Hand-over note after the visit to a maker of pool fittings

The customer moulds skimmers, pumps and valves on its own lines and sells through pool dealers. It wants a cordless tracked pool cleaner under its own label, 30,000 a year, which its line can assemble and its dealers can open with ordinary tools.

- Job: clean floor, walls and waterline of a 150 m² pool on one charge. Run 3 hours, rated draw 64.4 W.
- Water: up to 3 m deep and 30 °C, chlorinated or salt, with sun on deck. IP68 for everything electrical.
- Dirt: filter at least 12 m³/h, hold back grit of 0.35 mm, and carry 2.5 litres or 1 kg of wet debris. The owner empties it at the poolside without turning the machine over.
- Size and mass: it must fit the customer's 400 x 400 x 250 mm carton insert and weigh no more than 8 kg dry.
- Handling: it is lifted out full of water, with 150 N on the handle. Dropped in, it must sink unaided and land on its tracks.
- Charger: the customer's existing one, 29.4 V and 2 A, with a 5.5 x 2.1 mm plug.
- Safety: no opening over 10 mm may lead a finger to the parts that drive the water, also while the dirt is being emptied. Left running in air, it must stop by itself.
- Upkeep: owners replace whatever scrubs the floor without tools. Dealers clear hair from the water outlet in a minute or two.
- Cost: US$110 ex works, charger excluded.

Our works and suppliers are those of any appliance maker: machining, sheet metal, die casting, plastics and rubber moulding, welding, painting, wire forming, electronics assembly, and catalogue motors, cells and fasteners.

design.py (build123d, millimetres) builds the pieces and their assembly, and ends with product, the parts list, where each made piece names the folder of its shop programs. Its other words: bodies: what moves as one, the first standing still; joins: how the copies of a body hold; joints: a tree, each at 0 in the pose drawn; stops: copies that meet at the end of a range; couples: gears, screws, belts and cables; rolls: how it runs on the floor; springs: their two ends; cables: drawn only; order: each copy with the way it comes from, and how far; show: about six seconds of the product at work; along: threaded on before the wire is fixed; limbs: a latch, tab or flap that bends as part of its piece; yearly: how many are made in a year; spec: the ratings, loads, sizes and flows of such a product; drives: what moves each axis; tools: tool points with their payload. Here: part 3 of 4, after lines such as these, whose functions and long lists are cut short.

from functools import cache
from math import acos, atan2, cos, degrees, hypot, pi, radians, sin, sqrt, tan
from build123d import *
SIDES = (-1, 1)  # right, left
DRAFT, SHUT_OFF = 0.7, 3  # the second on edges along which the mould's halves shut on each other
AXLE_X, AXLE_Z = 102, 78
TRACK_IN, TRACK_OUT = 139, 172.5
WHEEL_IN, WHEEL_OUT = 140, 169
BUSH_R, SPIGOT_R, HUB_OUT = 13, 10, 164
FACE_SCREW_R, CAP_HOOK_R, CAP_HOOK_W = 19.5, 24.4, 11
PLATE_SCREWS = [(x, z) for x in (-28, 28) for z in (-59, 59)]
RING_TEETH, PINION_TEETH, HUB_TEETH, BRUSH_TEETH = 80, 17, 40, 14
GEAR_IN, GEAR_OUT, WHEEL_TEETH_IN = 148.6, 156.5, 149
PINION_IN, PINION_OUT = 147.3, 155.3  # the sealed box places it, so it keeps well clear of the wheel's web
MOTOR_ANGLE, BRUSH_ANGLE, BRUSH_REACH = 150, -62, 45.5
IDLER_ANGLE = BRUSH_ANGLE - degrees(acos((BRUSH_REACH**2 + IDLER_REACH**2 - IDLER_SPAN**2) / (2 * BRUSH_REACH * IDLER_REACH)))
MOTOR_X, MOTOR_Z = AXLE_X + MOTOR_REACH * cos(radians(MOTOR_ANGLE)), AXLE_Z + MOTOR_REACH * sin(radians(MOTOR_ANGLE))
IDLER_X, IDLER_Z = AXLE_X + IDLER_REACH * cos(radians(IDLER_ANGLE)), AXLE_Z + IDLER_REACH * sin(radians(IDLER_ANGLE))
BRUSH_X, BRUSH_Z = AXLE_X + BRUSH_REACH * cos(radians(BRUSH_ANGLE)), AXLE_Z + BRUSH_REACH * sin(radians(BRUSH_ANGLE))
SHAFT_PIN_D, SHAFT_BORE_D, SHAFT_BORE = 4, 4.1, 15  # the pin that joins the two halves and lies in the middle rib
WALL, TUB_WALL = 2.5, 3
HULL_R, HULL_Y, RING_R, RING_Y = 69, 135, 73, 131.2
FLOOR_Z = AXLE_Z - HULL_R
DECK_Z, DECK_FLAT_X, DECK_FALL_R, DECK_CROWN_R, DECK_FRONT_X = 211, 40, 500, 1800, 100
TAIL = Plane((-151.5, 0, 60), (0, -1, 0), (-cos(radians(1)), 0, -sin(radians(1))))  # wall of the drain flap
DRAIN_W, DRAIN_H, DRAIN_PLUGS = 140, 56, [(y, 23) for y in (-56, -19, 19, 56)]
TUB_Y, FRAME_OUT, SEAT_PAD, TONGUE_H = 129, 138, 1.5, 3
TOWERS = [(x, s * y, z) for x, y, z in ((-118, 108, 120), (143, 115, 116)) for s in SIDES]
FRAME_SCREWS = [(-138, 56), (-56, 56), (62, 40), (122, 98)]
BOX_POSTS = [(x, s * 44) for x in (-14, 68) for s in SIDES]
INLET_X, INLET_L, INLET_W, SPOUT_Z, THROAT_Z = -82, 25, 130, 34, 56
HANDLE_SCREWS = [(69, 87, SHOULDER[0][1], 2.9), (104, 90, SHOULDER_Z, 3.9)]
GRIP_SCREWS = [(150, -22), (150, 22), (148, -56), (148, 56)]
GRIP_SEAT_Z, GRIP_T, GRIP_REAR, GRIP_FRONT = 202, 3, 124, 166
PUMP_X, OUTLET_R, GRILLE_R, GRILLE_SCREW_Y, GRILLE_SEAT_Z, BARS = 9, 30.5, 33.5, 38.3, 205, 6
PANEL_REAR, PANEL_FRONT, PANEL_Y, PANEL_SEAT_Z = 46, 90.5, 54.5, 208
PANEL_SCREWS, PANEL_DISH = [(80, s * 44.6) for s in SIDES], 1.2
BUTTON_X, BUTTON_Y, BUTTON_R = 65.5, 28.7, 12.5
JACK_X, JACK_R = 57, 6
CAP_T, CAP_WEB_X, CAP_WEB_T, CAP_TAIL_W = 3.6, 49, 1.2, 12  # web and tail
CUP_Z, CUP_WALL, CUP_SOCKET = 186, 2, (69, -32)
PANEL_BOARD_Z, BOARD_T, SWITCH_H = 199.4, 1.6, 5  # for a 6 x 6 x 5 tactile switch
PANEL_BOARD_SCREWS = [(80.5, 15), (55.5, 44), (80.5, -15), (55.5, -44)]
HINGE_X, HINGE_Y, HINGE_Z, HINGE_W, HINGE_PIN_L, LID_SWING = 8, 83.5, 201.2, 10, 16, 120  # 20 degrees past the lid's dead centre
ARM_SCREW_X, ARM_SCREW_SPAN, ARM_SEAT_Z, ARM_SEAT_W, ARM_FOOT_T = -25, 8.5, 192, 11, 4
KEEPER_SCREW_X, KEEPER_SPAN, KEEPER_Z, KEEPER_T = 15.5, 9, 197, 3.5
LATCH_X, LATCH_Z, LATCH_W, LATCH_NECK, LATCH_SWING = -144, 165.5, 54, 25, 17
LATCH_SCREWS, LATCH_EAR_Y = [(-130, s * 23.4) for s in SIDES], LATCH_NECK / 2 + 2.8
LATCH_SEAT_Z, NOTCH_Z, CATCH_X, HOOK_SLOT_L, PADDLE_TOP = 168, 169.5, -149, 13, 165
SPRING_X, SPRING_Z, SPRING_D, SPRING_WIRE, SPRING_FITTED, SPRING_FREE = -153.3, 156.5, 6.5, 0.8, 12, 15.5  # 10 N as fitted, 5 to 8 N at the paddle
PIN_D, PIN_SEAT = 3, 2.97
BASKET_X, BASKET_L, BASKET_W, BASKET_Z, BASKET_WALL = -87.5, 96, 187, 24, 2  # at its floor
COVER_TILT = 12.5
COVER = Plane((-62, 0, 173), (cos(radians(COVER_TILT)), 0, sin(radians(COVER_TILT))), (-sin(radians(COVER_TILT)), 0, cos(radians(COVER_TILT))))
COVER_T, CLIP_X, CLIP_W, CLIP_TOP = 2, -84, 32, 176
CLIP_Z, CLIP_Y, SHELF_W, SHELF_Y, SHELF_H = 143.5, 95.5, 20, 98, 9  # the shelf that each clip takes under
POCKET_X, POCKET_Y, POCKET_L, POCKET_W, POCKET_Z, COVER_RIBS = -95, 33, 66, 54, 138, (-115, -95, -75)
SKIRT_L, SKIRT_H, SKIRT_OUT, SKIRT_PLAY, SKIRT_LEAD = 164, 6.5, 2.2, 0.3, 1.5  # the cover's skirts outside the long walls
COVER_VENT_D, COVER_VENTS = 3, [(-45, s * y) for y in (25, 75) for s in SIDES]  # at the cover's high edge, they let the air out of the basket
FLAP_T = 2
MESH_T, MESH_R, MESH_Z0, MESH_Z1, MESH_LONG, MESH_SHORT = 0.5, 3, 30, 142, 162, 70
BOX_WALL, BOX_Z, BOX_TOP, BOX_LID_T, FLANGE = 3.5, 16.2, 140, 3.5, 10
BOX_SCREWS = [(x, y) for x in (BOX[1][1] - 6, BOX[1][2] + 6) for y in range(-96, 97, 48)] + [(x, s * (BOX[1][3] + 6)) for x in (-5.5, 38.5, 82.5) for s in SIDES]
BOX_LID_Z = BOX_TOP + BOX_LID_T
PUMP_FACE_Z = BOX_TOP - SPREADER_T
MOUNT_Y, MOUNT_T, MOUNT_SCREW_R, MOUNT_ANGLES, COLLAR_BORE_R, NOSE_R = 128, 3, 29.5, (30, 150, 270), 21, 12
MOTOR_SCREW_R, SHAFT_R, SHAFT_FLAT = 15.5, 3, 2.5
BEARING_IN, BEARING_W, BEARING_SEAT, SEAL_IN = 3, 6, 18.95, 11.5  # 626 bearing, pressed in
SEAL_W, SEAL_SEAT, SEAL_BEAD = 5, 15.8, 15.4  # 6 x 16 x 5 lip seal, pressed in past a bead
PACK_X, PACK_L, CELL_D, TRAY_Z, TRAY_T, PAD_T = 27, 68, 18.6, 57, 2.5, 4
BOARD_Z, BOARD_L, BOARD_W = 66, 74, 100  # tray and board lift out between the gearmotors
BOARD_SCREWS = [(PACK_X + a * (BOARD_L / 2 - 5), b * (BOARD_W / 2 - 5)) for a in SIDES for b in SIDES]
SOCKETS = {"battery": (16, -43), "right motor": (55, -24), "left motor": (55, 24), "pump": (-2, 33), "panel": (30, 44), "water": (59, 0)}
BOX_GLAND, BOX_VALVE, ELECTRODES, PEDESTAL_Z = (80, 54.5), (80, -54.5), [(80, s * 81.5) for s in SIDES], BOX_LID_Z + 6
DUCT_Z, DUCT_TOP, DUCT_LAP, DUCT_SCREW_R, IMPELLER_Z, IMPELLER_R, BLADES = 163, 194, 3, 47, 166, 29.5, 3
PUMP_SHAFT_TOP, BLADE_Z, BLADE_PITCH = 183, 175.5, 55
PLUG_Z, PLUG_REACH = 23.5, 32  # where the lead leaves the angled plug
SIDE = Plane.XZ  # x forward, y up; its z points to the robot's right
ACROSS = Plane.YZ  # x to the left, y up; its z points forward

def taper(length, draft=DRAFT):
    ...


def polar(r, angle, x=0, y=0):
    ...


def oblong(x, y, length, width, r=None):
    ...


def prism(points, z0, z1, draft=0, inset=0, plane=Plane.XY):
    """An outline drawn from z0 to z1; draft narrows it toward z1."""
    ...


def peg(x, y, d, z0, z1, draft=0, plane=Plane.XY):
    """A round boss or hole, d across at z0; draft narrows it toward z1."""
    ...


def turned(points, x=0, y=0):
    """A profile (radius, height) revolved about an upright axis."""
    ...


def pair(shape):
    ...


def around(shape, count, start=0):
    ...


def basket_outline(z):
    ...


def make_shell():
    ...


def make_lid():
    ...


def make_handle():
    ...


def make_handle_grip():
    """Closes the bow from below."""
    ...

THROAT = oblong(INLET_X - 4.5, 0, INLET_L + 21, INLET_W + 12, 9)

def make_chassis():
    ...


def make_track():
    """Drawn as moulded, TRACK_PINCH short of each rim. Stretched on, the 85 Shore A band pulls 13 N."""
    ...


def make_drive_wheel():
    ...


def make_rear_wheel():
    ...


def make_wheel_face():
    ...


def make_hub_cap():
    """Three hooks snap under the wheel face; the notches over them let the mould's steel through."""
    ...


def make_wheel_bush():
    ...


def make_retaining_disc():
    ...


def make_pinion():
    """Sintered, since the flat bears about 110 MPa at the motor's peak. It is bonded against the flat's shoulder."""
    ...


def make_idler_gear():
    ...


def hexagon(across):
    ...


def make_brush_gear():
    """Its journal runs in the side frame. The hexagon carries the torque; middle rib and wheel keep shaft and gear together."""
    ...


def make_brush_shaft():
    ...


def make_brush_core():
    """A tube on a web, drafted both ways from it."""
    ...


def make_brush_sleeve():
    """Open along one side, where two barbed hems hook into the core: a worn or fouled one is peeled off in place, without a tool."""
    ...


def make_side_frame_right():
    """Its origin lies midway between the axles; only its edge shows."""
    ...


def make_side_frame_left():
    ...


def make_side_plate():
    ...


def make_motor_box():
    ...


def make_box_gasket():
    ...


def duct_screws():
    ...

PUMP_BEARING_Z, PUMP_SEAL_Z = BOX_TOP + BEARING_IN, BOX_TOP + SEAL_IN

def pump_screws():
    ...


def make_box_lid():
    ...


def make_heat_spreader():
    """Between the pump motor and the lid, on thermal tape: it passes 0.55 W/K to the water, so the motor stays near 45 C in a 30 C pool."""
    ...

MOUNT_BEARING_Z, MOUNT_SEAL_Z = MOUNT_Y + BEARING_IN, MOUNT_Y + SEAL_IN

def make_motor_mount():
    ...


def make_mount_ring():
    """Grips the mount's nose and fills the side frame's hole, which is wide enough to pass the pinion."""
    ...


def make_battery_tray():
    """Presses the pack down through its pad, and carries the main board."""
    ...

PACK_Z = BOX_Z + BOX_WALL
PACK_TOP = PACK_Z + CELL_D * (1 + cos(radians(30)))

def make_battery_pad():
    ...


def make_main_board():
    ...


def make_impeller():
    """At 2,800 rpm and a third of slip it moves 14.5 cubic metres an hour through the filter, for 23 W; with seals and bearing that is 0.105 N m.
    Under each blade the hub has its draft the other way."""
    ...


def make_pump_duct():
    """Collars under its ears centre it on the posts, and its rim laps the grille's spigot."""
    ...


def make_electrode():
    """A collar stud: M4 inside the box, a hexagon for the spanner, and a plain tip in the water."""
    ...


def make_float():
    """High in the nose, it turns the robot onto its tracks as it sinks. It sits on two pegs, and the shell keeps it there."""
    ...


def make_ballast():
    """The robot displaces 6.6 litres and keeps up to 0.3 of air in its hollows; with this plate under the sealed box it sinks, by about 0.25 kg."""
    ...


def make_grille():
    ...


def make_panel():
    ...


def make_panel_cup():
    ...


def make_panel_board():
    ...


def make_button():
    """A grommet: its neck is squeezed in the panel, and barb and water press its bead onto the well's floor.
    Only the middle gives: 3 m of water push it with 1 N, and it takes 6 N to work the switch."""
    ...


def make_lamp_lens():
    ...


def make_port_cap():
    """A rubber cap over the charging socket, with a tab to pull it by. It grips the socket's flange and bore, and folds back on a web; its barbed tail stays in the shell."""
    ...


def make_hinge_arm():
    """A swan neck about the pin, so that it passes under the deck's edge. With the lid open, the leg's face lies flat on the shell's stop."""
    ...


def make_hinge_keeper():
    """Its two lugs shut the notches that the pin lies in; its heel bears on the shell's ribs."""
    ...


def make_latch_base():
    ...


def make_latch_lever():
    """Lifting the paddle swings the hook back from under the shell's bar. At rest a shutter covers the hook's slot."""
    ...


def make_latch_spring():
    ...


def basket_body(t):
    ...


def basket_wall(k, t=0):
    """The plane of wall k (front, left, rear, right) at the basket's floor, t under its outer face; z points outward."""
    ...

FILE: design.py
def basket_windows(k):
    across, wide = (2, MESH_SHORT) if k % 2 else (4, MESH_LONG)
    w, h = (wide - 4) / across, (MESH_Z1 - MESH_Z0 - 4) / 2
    holes = [oblong(w * (i - (across - 1) / 2), MESH_Z0 - BASKET_Z + 2 + h * (j + 0.5), w - 6, h - 6, 4) for i in range(across) for j in range(2)]
    recess = prism(oblong(0, MESH_MID, wide + 0.4, MESH_Z1 - MESH_Z0 + 0.4, MESH_R), -MESH_T, 1, plane=basket_wall(k))  # locates the mesh
    return [recess] + [prism(hole, -BASKET_WALL - 0.6, 1, plane=basket_wall(k)) for hole in holes]


MESH_MID = (MESH_Z0 + MESH_Z1) / 2 - BASKET_Z
FLAP_PLUGS = [(INLET_X - INLET_L / 2 - 7, y) for y in (-48, 0, 48)]


def throat(t):
    return prism(THROAT, BASKET_Z - 1 * bool(t), THROAT_Z - t, 1, t)


def shelf():
    """For the cover's clip on the left wall, with three ramps that lead the clip over it."""
    wall = BASKET_W / 2 + taper(CLIP_Z - BASKET_Z) - 0.5
    ramp = [(wall, CLIP_Z), (SHELF_Y, CLIP_Z), (SHELF_Y, CLIP_Z + 2), (wall, CLIP_Z + SHELF_H)]
    ramps = [prism(ramp, x - 0.8, x + 0.8, plane=ACROSS) for x in (CLIP_X + k * (SHELF_W / 2 - 0.8) for k in (-1, 0, 1))]
    return prism(oblong(CLIP_X, (wall + SHELF_Y) / 2, SHELF_W, SHELF_Y - wall), CLIP_Z, CLIP_Z + 2).fuse(*ramps)


@cache
def make_basket():
    with BuildPart() as basket:
        add(basket_body(0))
        add(basket_body(BASKET_WALL) - throat(0), mode=Mode.SUBTRACT)
        add([prism(oblong(0, 0, 400, 400), 0, 60, plane=COVER), throat(BASKET_WALL)], mode=Mode.SUBTRACT)
        add([w for k in range(4) for w in basket_windows(k)], mode=Mode.SUBTRACT)
        add(pair(shelf()))
        add([prism(oblong(INLET_X, 0, INLET_L, INLET_W, 6), THROAT_Z - 3, THROAT_Z + 1), *(peg(x, y, 4, THROAT_Z - 3, THROAT_Z + 1) for x, y in FLAP_PLUGS)],
            mode=Mode.SUBTRACT)
    return basket.part


def mesh(width):
    with BuildPart() as cloth:
        with BuildSketch():
            RectangleRounded(width, MESH_Z1 - MESH_Z0, MESH_R)
        extrude(amount=MESH_T)
    return cloth.part


@cache
def make_long_mesh():
    return mesh(MESH_LONG)


@cache
def make_short_mesh():
    return mesh(MESH_SHORT)


def cover_pockets(t):
    return [prism(oblong(POCKET_X, s * POCKET_Y, POCKET_L, POCKET_W, 4), 185, POCKET_Z - t, 3, -t - taper(15, 3)) for s in SIDES]


def under_cover(x):
    return COVER.origin.Z + (x - COVER.origin.X) * tan(radians(COVER_TILT))


def cover_skirt(side):
    """With the lip it holds a long wall's rim in a groove, so that a clogged mesh can't push the wall out from under the cover."""
    z = under_cover(BASKET_X + side * BASKET_L / 2)
    inner, outer = BASKET_L / 2 + taper(z - BASKET_Z) + SKIRT_PLAY, BASKET_L / 2 + taper(COVER.origin.Z - BASKET_Z) + SKIRT_OUT
    top, foot = under_cover(BASKET_X + side * outer) + 1, under_cover(BASKET_X + side * inner) - SKIRT_H
    profile = [(inner, top), (inner + taper(top - foot - SKIRT_LEAD), foot + SKIRT_LEAD), (inner + 0.8, foot), (outer - 0.1 - taper(top - foot), foot), (outer - 0.1, top)]
    skirt = prism([(BASKET_X + side * out, high) for out, high in profile], -SKIRT_L, SKIRT_L, plane=SIDE)
    return skirt & prism(oblong(BASKET_X, 0, 2 * BASKET_L, SKIRT_L), top, foot, DRAFT)


def cover_ribs():
    """They join the pockets under the bar and carry them on to the lip, so that the cover doesn't arch."""
    lip, pocket = BASKET_W / 2 - 1.5, POCKET_Y + POCKET_W / 2
    ribs = []
    for x in COVER_RIBS:
        under = under_cover(x)
        half = [(lip, under + 1), (lip, under - 4.5), (pocket, POCKET_Z + 4)]
        ribs.append(prism(half + [(-y, z) for y, z in half[::-1]], x - 2, x + 2, plane=ACROSS) & prism(oblong(x, 0, 1.1, 200), POCKET_Z, 185, -0.55))
    return ribs


def clip_y(z):
    """The inner face of the left clip."""
    return CLIP_Y + taper(CLIP_TOP - z, 0.55)


def clip_loop():
    knee, end = CLIP_Z - 6, CLIP_Z - 13
    return [(clip_y(CLIP_TOP), CLIP_TOP), (clip_y(knee), knee, 5), (CLIP_Y + 4.7, end), (CLIP_Y + 6.4, end + 1), (clip_y(knee) + 2, knee + 0.6, 3), (clip_y(CLIP_TOP) + 2, CLIP_TOP)]


@cache
def make_basket_cover():
    """Two finger pockets leave a bar to lift it by. A loop on each side hangs outside the basket and takes 2 mm under its shelf,
    so a heavy basket only draws it tighter; a finger under its flared end frees it with about 5 N."""
    above, rim = prism(oblong(0, 0, 400, 400), COVER_T, 60, plane=COVER), basket_outline(COVER.origin.Z)
    plate = [(x + (SKIRT_OUT - 0.6) * (1 if x > BASKET_X else -1), y, r) for x, y, r in rim]
    window = prism(oblong(CLIP_X, CLIP_Z + SHELF_H / 2 + 0.5, SHELF_W + 1.5, SHELF_H + 1.3, 0.5), 1 - CLIP_Y, -CLIP_Y - 10, plane=SIDE)
    clip = (prism(clip_loop(), -150, 0, plane=ACROSS) & prism(oblong(CLIP_X, CLIP_Y, CLIP_W, 30), CLIP_TOP, 120, 0.6)) - window
    with BuildPart() as cover:
        add(prism(plate, 140, 190, inset=-0.6) & prism(oblong(0, 0, 400, 400), 0, COVER_T, plane=COVER))
        add((prism(rim, 185, 140, 0.6, BASKET_WALL + 0.2) - prism(rim, 185, 140, -0.6, BASKET_WALL + 2.4)) & prism(oblong(0, 0, 400, 400), -5, 1, plane=COVER))  # lip
        add(cover_pockets(COVER_T) + cover_ribs() + [cover_skirt(s) for s in SIDES])
        add([above, *cover_pockets(0)], mode=Mode.SUBTRACT)
        add([peg(x, y, COVER_VENT_D, under_cover(x) - 1, under_cover(x) + COVER_T + 1, -DRAFT) for x, y in COVER_VENTS], mode=Mode.SUBTRACT)
        add(pair(clip))
    return cover.part


def plug(t):
    """Pulled through a 4 mm hole in a wall t thick, under z = 0."""
    return turned([(0, 0), (0, -t - 4), (1.2, -t - 4), (2.6, -t - 0.6), (2.6, -t), (2, -t), (2, 0)])


@cache
def make_inlet_flap():
    with BuildPart() as flap:
        with BuildSketch(Plane.XY.offset(THROAT_Z)):
            with Locations((INLET_X - 4.5, 0)):
                RectangleRounded(INLET_L + 17, INLET_W + 8, 7)
        extrude(amount=FLAP_T)
        add([Pos(x, y, THROAT_Z) * plug(BASKET_WALL) for x, y in FLAP_PLUGS])
    return flap.part


@cache
def make_drain_flap():
    with BuildPart() as flap:
        with BuildSketch():
            RectangleRounded(DRAIN_W, DRAIN_H, 2)
        extrude(amount=1.6)
        with BuildSketch(Plane.XY.offset(1.6)):
            with Locations(*(Pos(22 * (i - 2.5), 11 - 24 * j) * Rot(0, 0, 56 * (-1) ** (i + j + 1)) for i in range(6) for j in range(2))):
                SlotOverall(20, 2.4)
        extrude(amount=1.2)
        add([Pos(y, z) * plug(TUB_WALL) for y, z in DRAIN_PLUGS])
    return flap.part


# Bought parts


def screw(d, length, head, high, point):
    """A pan head with a cross recess."""
    with BuildPart() as part:
        add(turned([(0, -length), (point[0] / 2, -length), (d / 2, point[1] - length), (d / 2, 0), (head / 2, 0), (head / 2, high, 0.42 * high), (0, high)]))
        add(around(prism([(-0.5 * d, high), (0.5 * d, high), (0.2 * d, 0.45 * high), (-0.2 * d, 0.45 * high)], -0.1 * d, 0.1 * d, plane=SIDE), 4)[:2], mode=Mode.SUBTRACT)
    return part.part


@cache
def make_tapping_screw(d=2.9, length=9.5):
    return screw(d, length, round(1.9 * d, 1), 0.83 * d, (0.2 * d, 0.8 * d))


@cache
def make_machine_screw(length=8):
    return screw(3, length, 5.6, 2.4, (2.3, 0.36))


def tube(bore, outer, high):
    with BuildPart() as part:
        with BuildSketch():
            Circle(outer / 2)
            Circle(bore / 2, mode=Mode.SUBTRACT)
        extrude(amount=high)
    return part.part


@cache
def make_bearing_inner():
    return tube(2 * SHAFT_R, 10.2, BEARING_W)


@cache
def make_bearing_outer():
    return tube(10.8, 19, BEARING_W)


@cache
def make_lip_seal():
    return turned([(8, 0), (8, 5), (6.7, 5), (6.7, 1.3), (4.6, 1.3), (4.6, 4.4), (3.6, 4.4), (2.8, 3.4), (3.4, 1.6), (3.4, 0)])


@cache
def make_o_ring(bore=42, cord=2):
    return Solid.make_torus((bore + cord) / 2, cord / 2)


@cache
def make_pin(d=PIN_D, length=HINGE_PIN_L):
    return turned([(0, 0), (0.4 * d, 0), (d / 2, 0.1 * d), (d / 2, length - 0.1 * d), (0.4 * d, length), (0, length)])


@cache
def make_nut(d=4, across=7, high=3.2):
    return prism(hexagon(across), 0, high) - peg(0, 0, d, 0, high)


@cache
def make_gland():
    with BuildPart() as gland:
        add([turned([(0, -8), (6, -8), (6, 5.5), (8.35, 5.5), (8.35, 16), (7.9, 17.1), (6, 22), (0, 22)]), prism(hexagon(15), 0, 3.5)])
        add(peg(0, 0, 5.2, -8, 22), mode=Mode.SUBTRACT)
    return gland.part


@cache
def make_relief_valve():
    with BuildPart() as valve:
        add([turned([(3.5, -8), (6, -8), (6, 3), (8, 3), (8, 10, 1.5), (0, 10), (0, 2), (3.5, 2)]), prism(hexagon(17), 0, 3) - peg(0, 0, 8, 0, 3)])
    return valve.part


@cache
def make_jack():
    return turned([(0, -13), (3.25, -13), (3.25, -8), (4, -8), (4, 0), (JACK_R, 0), (JACK_R, 2), (2.8, 2), (2.8, -7), (1, -7), (1, 0), (0, 0)])


@cache
def make_panel_socket():
    """M12 x 1.5 through the wall, M12 x 1 for the plug."""
    with BuildPart() as socket:
        add([turned([(0, -9), (4.5, -9), (4.5, -8), (6, -8), (6, 13), (4.1, 13), (4.1, 6), (0, 6)]), prism(hexagon(17), 0, 3)])
    return socket.part


@cache
def make_panel_plug():
    with BuildPart() as body:
        add([turned([(0, 6), (4, 6), (4, 13), (6, 13), (6, 5), (7.5, 5), (7.5, 17), (6, 17), (6, PLUG_Z + 6, 3), (0, PLUG_Z + 6)]), peg(0, PLUG_Z, 10.6, 0, -PLUG_REACH, 3, SIDE)])
    return body.part


@cache
def make_lock_nut():
    with BuildPart() as nut:
        add([make_nut(), turned([(2, 3.2), (3.3, 3.2), (3.3, 4.5), (2.8, 5), (2, 5)])])
    return nut.part


def motor_case(profile, screws, start):
    """Its face lies at z = 0, with M3 holes on a 31 circle."""
    with BuildPart() as case:
        add(turned([(3.05, -12), (3.05, 2), (6, 2), (6, 0), *profile, (0, profile[-1][1]), (0, -12)]))
        with PolarLocations(MOTOR_SCREW_R, screws, start):
            Hole(1.5, 6.5)
    return case.part


def motor_shaft(length, flat):
    r = SHAFT_R - 0.012  # as sold, a push fit in a bearing
    with BuildPart() as shaft:
        add(turned([(0, -11.8), (r, -11.8), (r, length - 0.4), (r - 0.4, length), (0, length)]))
        add(prism(oblong(SHAFT_FLAT + 2, 0, 4, 8), length - flat, length), mode=Mode.SUBTRACT)
    return shaft.part


@cache
def make_gearmotor():
    return motor_case([(18.5, 0), (18.5, -30), (17.6, -30), (17.6, -68), (15, -68), (15, -77)], 6, 30)


@cache
def make_gearmotor_shaft():
    return motor_shaft(PINION_OUT - 0.3 - MOUNT_Y, PINION_OUT - PINION_IN - 0.7)


@cache
def make_pump_motor():
    return motor_case([(21, 0), (21, -47, 2), (9, -47), (9, -50)], 4, 45)


@cache
def make_pump_shaft():
    length = PUMP_SHAFT_TOP - PUMP_FACE_Z
    return motor_shaft(length, PUMP_SHAFT_TOP - IMPELLER_Z) - peg(0, 0, 3, length - 8, length)


@cache
def make_battery():
    """21 cells in two nested layers, in their sleeve, with the protection board at one end."""
    rows = [(CELL_D * (k - 5), PACK_Z + CELL_D / 2) for k in range(11)] + [(CELL_D * (k - 4.5), PACK_TOP - CELL_D / 2) for k in range(10)]
    with BuildPart() as pack:
        with BuildSketch(ACROSS.offset(PACK_X - PACK_L / 2)):
            with Locations(*rows):
                Circle(CELL_D / 2 - 0.05)
            with Locations((0, (PACK_Z + PACK_TOP) / 2)):
                Rectangle(9.6 * CELL_D, PACK_TOP - PACK_Z - 9)
            with Locations((0, PACK_Z + CELL_D / 2)):
                Rectangle(10 * CELL_D, 8)
        extrude(amount=PACK_L)
    return pack.part


@cache
def make_desiccant():
    with BuildPart() as bag:
        Box(50, 16, 8, align=(Align.CENTER, Align.CENTER, Align.MIN))
        fillet(bag.edges().filter_by(Axis.X), 3)
    return bag.part


@cache
def make_ring_terminal():
    with BuildPart() as lug:
        with BuildSketch():
            Circle(4)
            with Locations((-6, 0)):
                Rectangle(10, 3)
            Circle(2.15, mode=Mode.SUBTRACT)
        extrude(amount=0.5)
    return lug.part


def outboard(side, x, z, turn=0, y=0):
    """On the cross axis through x, z, y from the middle; the piece's z points outward."""
    return Pos(x, side * y, z) * Rot(-90 * side, 0, 0) * Rot(0, 0, -side * turn)


def meshed(turn, teeth, toward, mate):
    """How a gear of mate teeth stands that meshes in the direction toward."""
    return toward + 180 + 180 / mate - (turn - toward) * teeth / mate


UPRIGHT = {-1: 0, 1: 180}  # turns a piece on the left like its twin on the right
PINION_TURN = MOTOR_ANGLE * (1 - RING_TEETH / PINION_TEETH)
IDLER_TURN = meshed(0, HUB_TEETH, IDLER_ANGLE, BRUSH_TEETH)
BRUSH_MESH = meshed(IDLER_TURN, BRUSH_TEETH, degrees(atan2(BRUSH_Z - IDLER_Z, BRUSH_X - IDLER_X)), BRUSH_TEETH)
BRUSH_TURN = BRUSH_MESH - round((BRUSH_MESH + 90) * BRUSH_TEETH / 360) * 360 / BRUSH_TEETH  # seam down, where no fin is bent on the floor
DOWN = Rot(180, 0, 0)

if __name__ == "__main__":
    hubs = [outboard(s, x, AXLE_Z, UPRIGHT[s]) for x in (AXLE_X, -AXLE_X) for s in SIDES]
    mounts = [outboard(s, MOTOR_X, MOTOR_Z, UPRIGHT[s]) for s in SIDES]
    pinions = [outboard(s, MOTOR_X, MOTOR_Z, PINION_TURN) for s in SIDES]
    brushes = [outboard(s, BRUSH_X, BRUSH_Z, BRUSH_TURN) for s in SIDES]
    bearings = [m * Pos(0, 0, MOUNT_BEARING_Z) for m in mounts] + [Pos(PUMP_X, 0, PUMP_BEARING_Z)]
    entries = [Pos(*BOX_GLAND, BOX_LID_Z + 1), Pos(*CUP_SOCKET, CUP_Z - 1) * Rot(0, 180, 0), Pos(*BOX_VALVE, BOX_LID_Z + 1)]
    meshes = [Location(basket_wall(k, MESH_T)) * Pos(0, MESH_MID) for k in range(4)]
    short, long, tiny = make_tapping_screw(), make_tapping_screw(2.9, 13), make_tapping_screw(2.2, 6.5)
    stout, stout_long = make_tapping_screw(3.9, 13), make_tapping_screw(3.9, 16)
    assembly = Compound(children=[
        Pos() * make_chassis(),  # Chassis-1
        Pos() * make_shell(),  # Shell-1
        Pos() * make_handle(),  # Handle-1
        Pos() * make_handle_grip(),  # Handle grip-1
        Pos() * make_float(),  # Float-1
        Pos(PACK_X, 0, FLOOR_Z + TUB_WALL) * make_ballast(),  # Ballast-1
        Location(TAIL) * make_drain_flap(),  # Drain flap-1
        outboard(-1, 0, AXLE_Z) * make_side_frame_right(),  # Side frame right-1
        outboard(1, 0, AXLE_Z) * make_side_frame_left(),  # Side frame left-1
        *[outboard(s, 0, AXLE_Z) * make_side_plate() for s in SIDES],  # Side plate
        *[Pos(0, y) * outboard(-1, 0, AXLE_Z) * make_track() for y in (0, TRACK_IN + TRACK_OUT)],  # Track
        *[hub * make_drive_wheel() for hub in hubs[:2]],  # Drive wheel
        *[hub * make_rear_wheel() for hub in hubs[2:]],  # Rear wheel
        *[hub * make_wheel_face() for hub in hubs],  # Wheel face
        *[hub * make_hub_cap() for hub in hubs],  # Hub cap
        *[hub * make_wheel_bush() for hub in hubs],  # Wheel bush
        *[hub * make_retaining_disc() for hub in hubs],  # Retaining disc
        *[place * make_pinion() for place in pinions],  # Pinion
        *[outboard(s, IDLER_X, IDLER_Z, IDLER_TURN) * make_idler_gear() for s in SIDES],  # Idler gear
        *[place * make_brush_gear() for place in brushes],  # Brush gear
        *[place * make_brush_shaft() for place in brushes],  # Brush shaft
        *[place * make_brush_core() for place in brushes],  # Brush core
        *[place * make_brush_sleeve() for place in brushes],  # Brush sleeve
        brushes[1] * Pos(0, 0, -15) * make_pin(SHAFT_PIN_D, 30),  # Brush pin-1
        Pos() * make_motor_box(),  # Motor box-1
        Pos() * make_box_gasket(),  # Box gasket-1
        Pos() * make_box_lid(),  # Box lid-1
        Pos() * make_battery(),  # Battery-1
        Pos() * make_battery_pad(),  # Battery pad-1
        Pos() * make_battery_tray(),  # Battery tray-1
        Pos(PACK_X, 0, BOARD_Z) * make_main_board(),  # Main board-1
        Pos(76, 0, BOX_TOP) * DOWN * Rot(0, 0, 90) * make_desiccant(),  # Desiccant-1
        *[m * make_motor_mount() for m in mounts],  # Motor mount
        *[m * make_mount_ring() for m in mounts],  # Mount ring
        *[m * Pos(0, 0, MOUNT_Y - 0.78) * make_o_ring() for m in mounts],  # Mount O-ring
        *[m * Pos(0, 0, MOUNT_Y) * make_gearmotor() for m in mounts],  # Gearmotor
        *[place * Pos(0, 0, MOUNT_Y) * make_gearmotor_shaft() for place in pinions],  # Gearmotor shaft
        Pos(0, 0, PUMP_FACE_Z) * make_heat_spreader(),  # Heat spreader-1
        Pos(PUMP_X, 0, PUMP_FACE_Z) * make_pump_motor(),  # Pump motor-1
        Pos(PUMP_X, 0, PUMP_FACE_Z) * make_pump_shaft(),  # Pump shaft-1
        *[place * make_bearing_inner() for place in bearings],  # Bearing inner ring
        *[place * make_bearing_outer() for place in bearings],  # Bearing outer ring
        *[place * make_lip_seal() for place in [m * Pos(0, 0, MOUNT_SEAL_Z) for m in mounts] + [Pos(PUMP_X, 0, PUMP_SEAL_Z + dz) for dz in (0, SEAL_W)]],  # Lip seal
        Pos(PUMP_X, 0) * make_impeller(),  # Impeller-1
        Pos(PUMP_X, 0) * make_pump_duct(),  # Pump duct-1
        *[Pos(x, y, PEDESTAL_Z) * make_electrode() for x, y in ELECTRODES],  # Electrode
        *[Pos(x, y, PEDESTAL_Z - 0.57) * make_o_ring(4, 1.5) for x, y in ELECTRODES],  # Electrode O-ring
        *[Pos(x, y, BOX_TOP - 0.5) * make_ring_terminal() for x, y in ELECTRODES],  # Ring terminal
        *[Pos(x, y, BOX_TOP - 0.5) * DOWN * make_lock_nut() for x, y in ELECTRODES],  # Electrode nut
        entries[0] * make_gland(),  # Gland-1
        entries[1] * make_panel_socket(),  # Panel socket-1
        entries[1] * make_panel_plug(),  # Panel plug-1
        entries[2] * make_relief_valve(),  # Relief valve-1
        *[place * Pos(0, 0, -1.1) * tube(12, 16, 1.2) for place in entries],  # Gland washer
        *[place * Pos(0, 0, -1 - t) * DOWN * make_nut(12, 15, 2.8) for place, t in zip(entries, (BOX_LID_T, CUP_WALL, BOX_LID_T))],  # Gland nut
        Pos() * make_grille(),  # Grille-1
        Pos() * make_panel(),  # Panel-1
        Pos() * make_panel_cup(),  # Panel cup-1
        Pos(0, 0, PANEL_BOARD_Z) * make_panel_board(),  # Panel board-1
        Pos(BUTTON_X, BUTTON_Y) * make_button(),  # Button-1
        Pos() * make_lamp_lens(),  # Lamp lens-1
        Pos(JACK_X, 0, DECK_Z) * make_jack(),  # Charging socket-1
        Pos(JACK_X, 0, DECK_Z - 0.45) * make_o_ring(8, 1.2),  # Socket O-ring-1
        Pos(JACK_X, 0, PANEL_SEAT_Z) * DOWN * Rot(0, 0, 30) * make_nut(8, 10, 2.5),  # Socket nut-1
        Pos() * make_port_cap(),  # Port cap-1
        Pos() * make_lid(),  # Lid-1
        *[Pos(0, s * HINGE_Y) * make_hinge_arm() for s in SIDES],  # Hinge arm
        *[Pos(0, s * HINGE_Y) * make_hinge_keeper() for s in SIDES],  # Hinge keeper
        *[outboard(s, HINGE_X, HINGE_Z, y=HINGE_Y - HINGE_PIN_L / 2) * make_pin() for s in SIDES],  # Hinge pin
        Pos() * make_latch_base(),  # Latch base-1
        Pos() * make_latch_lever(),  # Latch lever-1
        outboard(1, LATCH_X, LATCH_Z, y=-16) * make_pin(PIN_D, 32),  # Latch pin-1
        Pos(SPRING_X, 0, SPRING_Z) * make_latch_spring(),  # Latch spring-1
        Pos() * make_basket(),  # Basket-1
        Pos() * make_basket_cover(),  # Basket cover-1
        Pos() * make_inlet_flap(),  # Inlet flap-1
        *[place * make_long_mesh() for place in meshes[::2]],  # Long mesh
        *[place * make_short_mesh() for place in meshes[1::2]],  # Short mesh
        *[Pos(x, y, z - TUB_WALL) * DOWN * stout_long for x, y, z in TOWERS],  # Shell screw
        *[Pos(x, y, BOX_Z - TUB_WALL) * DOWN * stout_long for x, y in BOX_POSTS],  # Box foot screw
        *[outboard(s, x, z, y=FRAME_OUT + SEAT_PAD) * stout for s in SIDES for x, z in FRAME_SCREWS],  # Frame screw
        *[outboard(s, x, AXLE_Z + z, y=HULL_Y) * DOWN * stout for s in SIDES for x, z in PLATE_SCREWS],  # Plate screw
        *[hub * Pos(0, 0, HUB_OUT + 2.5) * stout for hub in hubs],  # Axle screw
        *[hub * Pos(*polar(FACE_SCREW_R, a), WHEEL_OUT + 2) * short for hub in hubs for a in (30, 150, 270)],  # Face screw
        *[Pos(x, y, BOX_LID_Z) * long for x, y in BOX_SCREWS],  # Flange screw
        *[m * Pos(*polar(MOUNT_SCREW_R, a), MOUNT_Y + MOUNT_T) * long for m in mounts for a in MOUNT_ANGLES],  # Mount screw
        *[m * Pos(*polar(MOTOR_SCREW_R, a + 60), MOUNT_Y + MOUNT_T) * make_machine_screw() for m in mounts for a in MOUNT_ANGLES],  # Gearmotor screw
        *[Pos(x, y, BOX_LID_Z) * make_machine_screw(10) for x, y in pump_screws()],  # Pump motor screw
        Pos(PUMP_X, 0, PUMP_SHAFT_TOP + 2.5) * make_machine_screw(),  # Impeller screw-1
        *[Pos(x, y, DUCT_Z + 2.2) * short for x, y in duct_screws()],  # Duct screw
        *[Pos(x, y, TRAY_Z + TRAY_T) * short for x, y in BOX_POSTS],  # Tray screw
        *[Pos(x, y, BOARD_Z + BOARD_T) * short for x, y in BOARD_SCREWS],  # Board screw
        *[Pos(x, y, PANEL_BOARD_Z) * DOWN * tiny for x, y in PANEL_BOARD_SCREWS],  # Panel board screw
        *[Pos(x, y, DECK_Z - PANEL_DISH) * short for x, y in PANEL_SCREWS],  # Panel screw
        *[Pos(PUMP_X, s * GRILLE_SCREW_Y, GRILLE_SEAT_Z + 2) * short for s in SIDES],  # Grille screw
        *[Pos(x, s * y, z - WALL) * DOWN * short for x, y, z, _ in HANDLE_SCREWS[:1] for s in SIDES],  # Handle rear screw
        *[Pos(x, s * y, z - WALL - SEAT_PAD) * DOWN * stout_long for x, y, z, _ in HANDLE_SCREWS[1:] for s in SIDES],  # Handle screw
        *[Pos(x, y, GRIP_SEAT_Z) * DOWN * short for x, y in GRIP_SCREWS],  # Grip screw
        *[Pos(KEEPER_SCREW_X, s * HINGE_Y + d * KEEPER_SPAN, KEEPER_Z - KEEPER_T) * DOWN * short for s in SIDES for d in SIDES],  # Keeper screw

        *[Pos(ARM_SCREW_X, s * HINGE_Y + d * ARM_SCREW_SPAN, ARM_SEAT_Z - ARM_FOOT_T) * DOWN * long for s in SIDES for d in SIDES],  # Arm screw
        *[Pos(x, y, LATCH_SEAT_Z - 3) * DOWN * short for x, y in LATCH_SCREWS],  # Latch screw
    ])


BLUE, BLACK, ORANGE, WHITE, STEEL = "#5b97e8 plastic", "#2b2b2d plastic", "#f59a2a plastic", "#ecebe4 plastic", "stainless steel"
POM = "acetal (POM)"
MADE = {  # what the sun reaches is of a UV-stabilised grade
    "Chassis": ("ABS", BLUE), "Shell": ("ABS", BLUE), "Handle": ("ABS", BLUE), "Handle grip": ("ABS", BLUE), "Grille": ("ABS", BLUE),
    "Float": ("foam", "white plastic"), "Ballast": ("stainless steel 316", STEEL), "Drain flap": ("rubber EPDM", "black rubber"),
    "Side frame right": ("ABS", BLACK), "Side frame left": ("ABS", BLACK), "Side plate": ("ABS", BLACK), "Track": ("TPU", "black rubber"),
    "Drive wheel": (POM, BLACK), "Rear wheel": (POM, BLACK), "Wheel face": ("ABS", BLACK), "Hub cap": ("PP", BLACK),
    "Wheel bush": ("HDPE", WHITE), "Retaining disc": ("PA6", WHITE), "Pinion": ("sintered stainless steel", STEEL),
    "Idler gear": (POM, WHITE), "Brush gear": (POM, WHITE),
    "Brush shaft": ("stainless steel 316", STEEL), "Brush core": ("PP", BLACK), "Brush sleeve": ("TPE", "black rubber"),
    "Motor box": ("ABS V0", BLACK), "Box gasket": ("silicone", "red rubber"), "Box lid": ("ABS V0", BLACK), "Motor mount": ("ABS V0", BLACK),
    "Mount ring": ("rubber EPDM", "black rubber"),
    "Heat spreader": ("aluminium 5052-H32", "aluminium"),
    "Battery pad": ("foam", "black rubber"), "Battery tray": ("ABS V0", "grey plastic"), "Main board": ("FR4", "green"), "Panel board": ("FR4", "green"),
    "Impeller": ("PP-GF30", BLACK), "Pump duct": ("ABS", BLACK), "Electrode": ("stainless steel 316", STEEL),
    "Panel": ("ABS", "#3a3a3c plastic"), "Panel cup": ("ABS", BLACK), "Button": ("silicone", ORANGE), "Lamp lens": ("PC", "#58b4f5 plastic"),
    "Port cap": ("silicone", "black rubber"),
    "Lid": ("PC", "#3c3c42 clear"), "Hinge arm": ("PBT-GF30", BLACK), "Hinge keeper": (POM, BLACK),
    "Latch base": (POM, ORANGE), "Latch lever": (POM, ORANGE), "Latch spring": ("stainless steel 316", STEEL),
    "Basket": ("PP", BLACK), "Basket cover": ("PP", "#3a3a3c plastic"), "Inlet flap": ("silicone", "grey rubber"), "Long mesh": ("PP", WHITE), "Short mesh": ("PP", WHITE),
}
SCREWS = {
    "TAPPING 2.2x6.5": ["Panel board"],
    "TAPPING 2.9x9.5": ["Face", "Duct", "Tray", "Board", "Panel", "Grille", "Handle rear", "Grip", "Keeper", "Latch"],
    "TAPPING 2.9x13": ["Flange", "Mount", "Arm"],
    "TAPPING 3.9x13": ["Frame", "Plate", "Axle"],
    "TAPPING 3.9x16": ["Shell", "Box foot", "Handle"],
}
GEARMOTOR = "DC gear motor 37 mm, 24 V 6 W, 144 rpm, 0.4 N m, Hall encoder, flatted shaft 6 x 27"
PUMP_MOTOR = "brushless motor 42 mm, 24 V 45 W, 2800 rpm, sensorless, flatted shaft 6 x 45 with M3 end"


def thread(d, pitch, x, y, z0, z1, male=False):
    return {"male": male, "d": d, "pitch": pitch, "from": [x, y, z0], "to": [x, y, z1]}


def sealing_screw(length):
    return {"bought": f"sealing screw M3x{length}, stainless, O-ring under its head, locking patch", "finish": STEEL, "material": "stainless steel 316",
        "grams": length / 10, "threads": [thread(3, 0.5, 0, 0, 0, -length, True)]}


def copies(name, first, last=None):
    return [f"{name}-{k}" for k in (range(first, last + 1) if last else range(1, first + 1))]


def put(what, way=None, travel=40, **more):
    return {"put": [what] if isinstance(what, str) else what, **({"from": way, "travel": travel} if way else {}), **more}


def lead(d, finish, *points):
    return {"d": d, "finish": finish, "through": [["frame", at, way] for at, way in points]}


def into(socket, dx=0):
    return [SOCKETS[socket][0] + dx, SOCKETS[socket][1], BOARD_Z + BOARD_T + 8], BELOW


ABOVE, BELOW, FORWARD, BACK, LEFT, RIGHT = [0, 0, 1], [0, 0, -1], [1, 0, 0], [-1, 0, 0], [0, 1, 0], [0, -1, 0]
HANDS = [(1, "right", -1, RIGHT, LEFT), (2, "left", 1, LEFT, RIGHT)]  # copy, name, side, outward, inward

pieces = {name: {"folder": name.lower().replace(" ", "_"), "material": material, "finish": finish} for name, (material, finish) in MADE.items()}
pieces |= {f"{name} screw": {"bought": size, "finish": STEEL, "material": "stainless steel 316"} for size, names in SCREWS.items() for name in names}
pieces |= {
    "Gearmotor": {"bought": GEARMOTOR, "finish": "zinc steel", "material": "steel", "grams": 310,
        "threads": [thread(3, 0.5, *polar(MOTOR_SCREW_R, 30 + 60 * k), 0, -6.5) for k in range(6)]},
    "Gearmotor shaft": {"bought": GEARMOTOR, "finish": STEEL, "material": "stainless steel 316", "grams": 9},
    "Pump motor": {"bought": PUMP_MOTOR, "finish": "blackened steel", "material": "steel", "grams": 350,
        "threads": [thread(3, 0.5, *polar(MOTOR_SCREW_R, 45 + 90 * k), 0, -6.5) for k in range(4)]},
    "Pump shaft": {"bought": PUMP_MOTOR, "finish": STEEL, "material": "stainless steel 316", "grams": 11,
        "threads": [thread(3, 0.5, 0, 0, PUMP_SHAFT_TOP - PUMP_FACE_Z, PUMP_SHAFT_TOP - PUMP_FACE_Z - 8)]},
    "Battery": {"bought": "lithium-ion battery pack 7S3P 18650, 25.2 V 9.0 Ah, with thermistor and protection board, whose leak probe at the pack's foot "
        "cuts charge and discharge; joints and board sealed in soft silicone, cell vents free", "finish": "#2f6fd0 plastic", "material": "PVC",
        "grams": 1040},
    "Desiccant": {"bought": "silica gel sachet 5 g, self-adhesive", "finish": WHITE, "material": "fabric", "grams": 6},
    "Bearing inner ring": {"bought": "BEARING 626"}, "Bearing outer ring": {"bought": "BEARING 626"},
    "Lip seal": {"bought": "rotary shaft seal 6x16x5 NBR, 316 stainless spring", "finish": "black rubber", "material": "rubber NBR", "grams": 1.5},
    "Mount O-ring": {"bought": "ORING 42x2", "material": "rubber EPDM"}, "Electrode O-ring": {"bought": "ORING 4x1.5", "material": "rubber EPDM"},
    "Ring terminal": {"bought": "crimp ring terminal M4", "finish": "tin", "material": "copper", "grams": 0.25},
    "Electrode nut": {"bought": "ISO10511 M4", "material": "stainless steel 316"},
    "Gland": {"bought": "GLAND M12"},
    "Relief valve": {"bought": "one-way pressure relief valve M12x1.5 for battery housings, opens at 0.2 bar, IP68", "finish": BLACK, "material": "PA6", "grams": 3,
        "threads": [thread(12, 1.5, 0, 0, 0, -8, True)]},
    "Gland washer": {"bought": "gland sealing washer M12", "finish": "black rubber", "material": "rubber EPDM", "grams": 0.2},
    "Gland nut": {"bought": "gland lock nut M12x1.5", "finish": "nickel", "material": "brass C360", "grams": 2, "threads": [thread(12, 1.5, 0, 0, 0, 2.8)]},
    "Panel socket": {"bought": "panel connector M12, 8 poles, 2 A, IP68", "finish": STEEL, "material": "stainless steel 316", "grams": 13,
        "threads": [thread(12, 1.5, 0, 0, 0, -8, True), thread(12, 1, 0, 0, 3, 13, True)]},
    "Panel plug": {"bought": "angled cable connector M12, 8 poles, 2 A, IP68, moulded on its lead", "finish": "black rubber", "material": "PVC", "grams": 14,
        "threads": [thread(12, 1, 0, 0, 5, 13)]},
    "Charging socket": {"bought": "sealed DC panel socket 5.5x2.1, 5 A, IP68", "finish": STEEL, "material": "stainless steel 316", "grams": 3,
        "threads": [thread(8, 1, 0, 0, 0, -8, True)]},
    "Socket O-ring": {"bought": "ORING 8x1.2", "material": "rubber EPDM"},
    "Socket nut": {"bought": "panel nut M8x1, 10 across flats", "finish": "nickel", "material": "brass C360", "grams": 0.8, "threads": [thread(8, 1, 0, 0, 0, 2.5)]},
    "Brush pin": {"bought": "ISO2338 4x30", "material": "stainless steel 316"},
    "Hinge pin": {"bought": "centre-knurled pin 3x16 for plastics", "finish": STEEL, "material": "stainless steel 316", "grams": 0.85},
    "Latch pin": {"bought": "centre-knurled pin 3x32 for plastics", "finish": STEEL, "material": "stainless steel 316", "grams": 1.75},
    "Gearmotor screw": sealing_screw(8), "Pump motor screw": sealing_screw(10),
    "Impeller screw": sealing_screw(8) | {"bought": "pan head screw M3x8, stainless, locking patch"},
}
pieces["Long mesh"]["flexible"] = pieces["Short mesh"]["flexible"] = True

FLAP_ROOT, DRAIN_ROOT = FLAP_PLUGS[0][0] + 4, DRAIN_PLUGS[0][1] - 3  # the flaps bend next to their plugs
PLUG_OUT = [CUP_SOCKET[0], CUP_SOCKET[1] + PLUG_REACH, CUP_Z - 1 - PLUG_Z]
bodies = {"frame": ["Chassis-1"]}
joints, couples, drives, order_mounts, order_sides, order_shafts, order_wheels = [], [], [], [], [], [], []
joins = [["Drain flap-1", "Chassis-1", "snap"], ["Float-1", "Chassis-1", "press"], ["Desiccant-1", "Box lid-1", "glue"], ["Battery pad-1", "Battery tray-1", "glue"],
         ["Panel cup-1", "Panel-1", "weld"], ["Lamp lens-1", "Panel-1", "weld"], ["Button-1", "Panel-1", "snap"], ["Latch pin-1", "Latch lever-1", "press"],
         ["Basket cover-1", "Basket-1", "snap"], ["Inlet flap-1", "Basket-1", "snap"], *([m, "Basket-1", "weld"] for m in copies("Long mesh", 2) + copies("Short mesh", 2)),
         ["Bearing outer ring-3", "Box lid-1", "press"], ["Bearing inner ring-3", "Pump shaft-1", "glue"], ["Lip seal-3", "Box lid-1", "press"],
         ["Lip seal-4", "Box lid-1", "press"], ["Heat spreader-1", "Box lid-1", "glue"], ["Port cap-1", "Shell-1", "snap"], ["Brush pin-1", "Brush shaft-2", "glue"],
         *([f"Hub cap-{k}", f"Wheel face-{k}", "snap"] for k in range(1, 5))]
for k, hand, side, out, inward in HANDS:
    bodies |= {
        f"{hand} wheel": [f"Drive wheel-{k}", f"Wheel face-{k}", f"Hub cap-{k}", *copies("Face screw", 3 * k - 2, 3 * k)],
        f"{hand} rear wheel": [f"Rear wheel-{k}", f"Wheel face-{k + 2}", f"Hub cap-{k + 2}", *copies("Face screw", 3 * k + 4, 3 * k + 6)],
        f"{hand} pinion": [f"Gearmotor shaft-{k}", f"Pinion-{k}", f"Bearing inner ring-{k}"],
        f"{hand} idler": [f"Idler gear-{k}"],
        f"{hand} brush": [f"Brush {part}-{k}" for part in ("gear", "shaft", "core", "sleeve")] + ["Brush pin-1"] * (k == 2),
    }
    axes = {"wheel": (AXLE_X, AXLE_Z), "rear wheel": (-AXLE_X, AXLE_Z), "pinion": (MOTOR_X, MOTOR_Z), "idler": (IDLER_X, IDLER_Z), "brush": (BRUSH_X, BRUSH_Z)}
    joints += [{"name": f"{hand} {name}", "type": "hinge", "on": "frame", "moves": f"{hand} {name}", "at": [x, side * GEAR_IN, z], "axis": LEFT}
        for name, (x, z) in axes.items()]
    couples += [
        {"follows": f"{hand} pinion", "drive": f"{hand} wheel", "ratio": RING_TEETH / PINION_TEETH, "between": [f"Pinion-{k}", f"Drive wheel-{k}"]},
        {"follows": f"{hand} rear wheel", "drive": f"{hand} wheel", "between": [f"Rear wheel-{k}", f"Drive wheel-{k}"], "belt": f"Track-{k}"},
        {"follows": f"{hand} idler", "drive": f"{hand} wheel", "ratio": -HUB_TEETH / BRUSH_TEETH, "between": [f"Idler gear-{k}", f"Drive wheel-{k}"]},
        {"follows": f"{hand} brush", "drive": f"{hand} idler", "ratio": -1, "between": [f"Brush gear-{k}", f"Idler gear-{k}"]},
    ]
    drives += [{"joint": f"{hand} wheel", "by": [f"Gearmotor-{k}", f"Gearmotor shaft-{k}"], "rated": 1.7, "peak": 4.5, "speed": 184}]
    joins += [[f"{part}-{k}", f"Gearmotor shaft-{k}", "glue"] for part in ("Pinion", "Bearing inner ring")]  # retaining compound, of a grade that a puller frees
    joins += [[f"{a}-{k}", f"{b}-{k}", "press"] for a, b in (("Bearing outer ring", "Motor mount"), ("Lip seal", "Motor mount"), ("Mount ring", "Motor mount"), ("Brush shaft", "Brush gear"),
        ("Brush sleeve", "Brush core"), ("Hinge pin", "Hinge arm"))]
    order_mounts += [
        {"group": f"{hand} motor", "steps": [put(f"Motor mount-{k}"), put([f"Bearing outer ring-{k}", f"Bearing inner ring-{k}"], inward, 20), put(f"Lip seal-{k}", out, 12),
                                             put([f"Gearmotor-{k}", f"Gearmotor shaft-{k}"], inward), put(copies("Gearmotor screw", 3 * k - 2, 3 * k), out, 25),
                                             put(f"Mount ring-{k}", out, 20), put(f"Mount O-ring-{k}", inward, 90)]},
        put(f"@{hand} motor", out, 100), put(copies("Mount screw", 3 * k - 2, 3 * k), out, 25)]
    order_sides += [
        {"group": f"{hand} side", "steps": [put(f"Side frame {hand}-1"), put(f"Side plate-{k}", out), put(copies("Plate screw", 4 * k - 3, 4 * k), inward, 20)]},
        put(f"@{hand} side", out, 50), put(copies("Frame screw", 4 * k - 3, 4 * k), out)]
    order_shafts += [  # one arm holds the roller while the other pushes its shaft home
        {"group": f"{hand} roller", "steps": [put(f"Brush core-{k}"), put(f"Brush sleeve-{k}", out, 105)]},
        {"group": f"{hand} brush shaft", "steps": [put(f"Brush shaft-{k}"), put(f"Brush gear-{k}", out, 25), *[put("Brush pin-1", inward, 20)] * (k == 2)]},
        put(f"@{hand} roller", BELOW, 90), put(f"@{hand} brush shaft", out, 200)]
    order_wheels += [
        put([f"Pinion-{k}", f"Idler gear-{k}"], out, 30), put([f"Wheel bush-{k}", f"Wheel bush-{k + 2}"], out), put([f"Drive wheel-{k}", f"Rear wheel-{k}"], out),
        put([f"Retaining disc-{k}", f"Retaining disc-{k + 2}"], out, 20), put([f"Axle screw-{k}", f"Axle screw-{k + 2}"], out, 25),
        put(f"Track-{k}", in_place="wound"),  # stretched over the rims
        put([f"Wheel face-{k}", f"Wheel face-{k + 2}"], out, 20), put(copies("Face screw", 3 * k - 2, 3 * k) + copies("Face screw", 3 * k + 4, 3 * k + 6), out, 20),
        put([f"Hub cap-{k}", f"Hub cap-{k + 2}"], out, 15)]

bodies |= {
    "impeller": ["Pump shaft-1", "Impeller-1", "Impeller screw-1", "Bearing inner ring-3"],
    "lid": ["Lid-1", "Latch base-1", "Latch spring-1", *copies("Hinge arm", 2), *copies("Hinge pin", 2), *copies("Arm screw", 4), *copies("Latch screw", 2)],
    "latch": ["Latch lever-1", "Latch pin-1"],
    "basket": ["Basket-1", "Basket cover-1", "Inlet flap-1", *copies("Long mesh", 2), *copies("Short mesh", 2)],
}
joints += [
    {"name": "impeller", "type": "hinge", "on": "frame", "moves": "impeller", "at": [PUMP_X, 0, IMPELLER_Z], "axis": ABOVE},
    {"name": "lid", "type": "hinge", "on": "frame", "moves": "lid", "at": [HINGE_X, 0, HINGE_Z], "axis": LEFT, "range": [0, LID_SWING], "after": {"latch": LATCH_SWING},
        "holds_by": "hand"},  # shut, the latch holds it; open, it leans on its stops
    {"name": "latch", "type": "hinge", "on": "lid", "moves": "latch", "at": [LATCH_X, 0, LATCH_Z], "axis": LEFT, "range": [0, LATCH_SWING]},
    {"name": "basket", "type": "slide", "on": "frame", "moves": "basket", "at": [BASKET_X, 0, BASKET_Z], "axis": ABOVE, "range": [0, 190],
        "after": {"latch": LATCH_SWING, "lid": LID_SWING}, "comes_out": True, "holds_by": "hand"},  # the lid's ribs hold it down
]
drives += [{"joint": "impeller", "by": ["Pump motor-1", "Pump shaft-1"], "rated": 0.13, "peak": 0.18, "speed": 16800}]

product = {
    "name": "Cordless tracked pool cleaner",
    "yearly": 30000,
    "pieces": pieces,
    "bodies": bodies,
    "joins": joins,
    "joints": joints,
    "couples": couples,
    "drives": drives,
    "stops": [{"joint": "lid", "at": 0, "between": ["Lid-1", "Shell-1"]}, {"joint": "lid", "at": LID_SWING, "between": ["Hinge arm-1", "Shell-1"]},
              {"joint": "latch", "at": 0, "between": ["Latch lever-1", "Latch base-1"]}, {"joint": "latch", "at": LATCH_SWING, "between": ["Latch lever-1", "Lid-1"]},
              {"joint": "basket", "at": 0, "between": ["Basket-1", "Chassis-1"]}],
    "springs": [{"copy": "Latch spring-1", "from": ["latch", [SPRING_X, 0, SPRING_Z]], "to": ["lid", [SPRING_X, 0, SPRING_Z + SPRING_FITTED]]}],
    "limbs": [{"name": "inlet flap", "of": "Inlet flap-1", "box": [[FLAP_ROOT, -INLET_W, THROAT_Z - 0.1], [INLET_X + INLET_L, INLET_W, THROAT_Z + FLAP_T + 1]],
        "at": [FLAP_ROOT, 0, THROAT_Z + FLAP_T / 2], "axis": RIGHT, "range": [0, 70]},
              {"name": "drain flap", "of": "Drain flap-1", "box": [[-DRAIN_W, -DRAIN_H, -0.1], [DRAIN_W, DRAIN_ROOT, 3]],
                  "at": list(TAIL.from_local_coords((0, DRAIN_ROOT, 0.8))), "axis": LEFT, "range": [0, 40]},
              {"name": "cap", "of": "Port cap-1", "box": [[CAP_WEB_X, -15, PANEL_SEAT_Z], [JACK_X + 10, 15, DECK_Z + 8]],
                  "at": [CAP_WEB_X, 0, DECK_Z + CAP_T - CAP_WEB_T / 2], "axis": RIGHT, "range": [0, 100]}],
    "rolls": {"along": FORWARD, "wheels": [[f"{hand} wheel", f"Drive wheel-{k}"] for k, hand, *_ in HANDS]},  # the wheels roll on their tracks
    "tools": [{"on": "Basket-1", "at": [BASKET_X, 0, 90], "payload_kg": 1}],
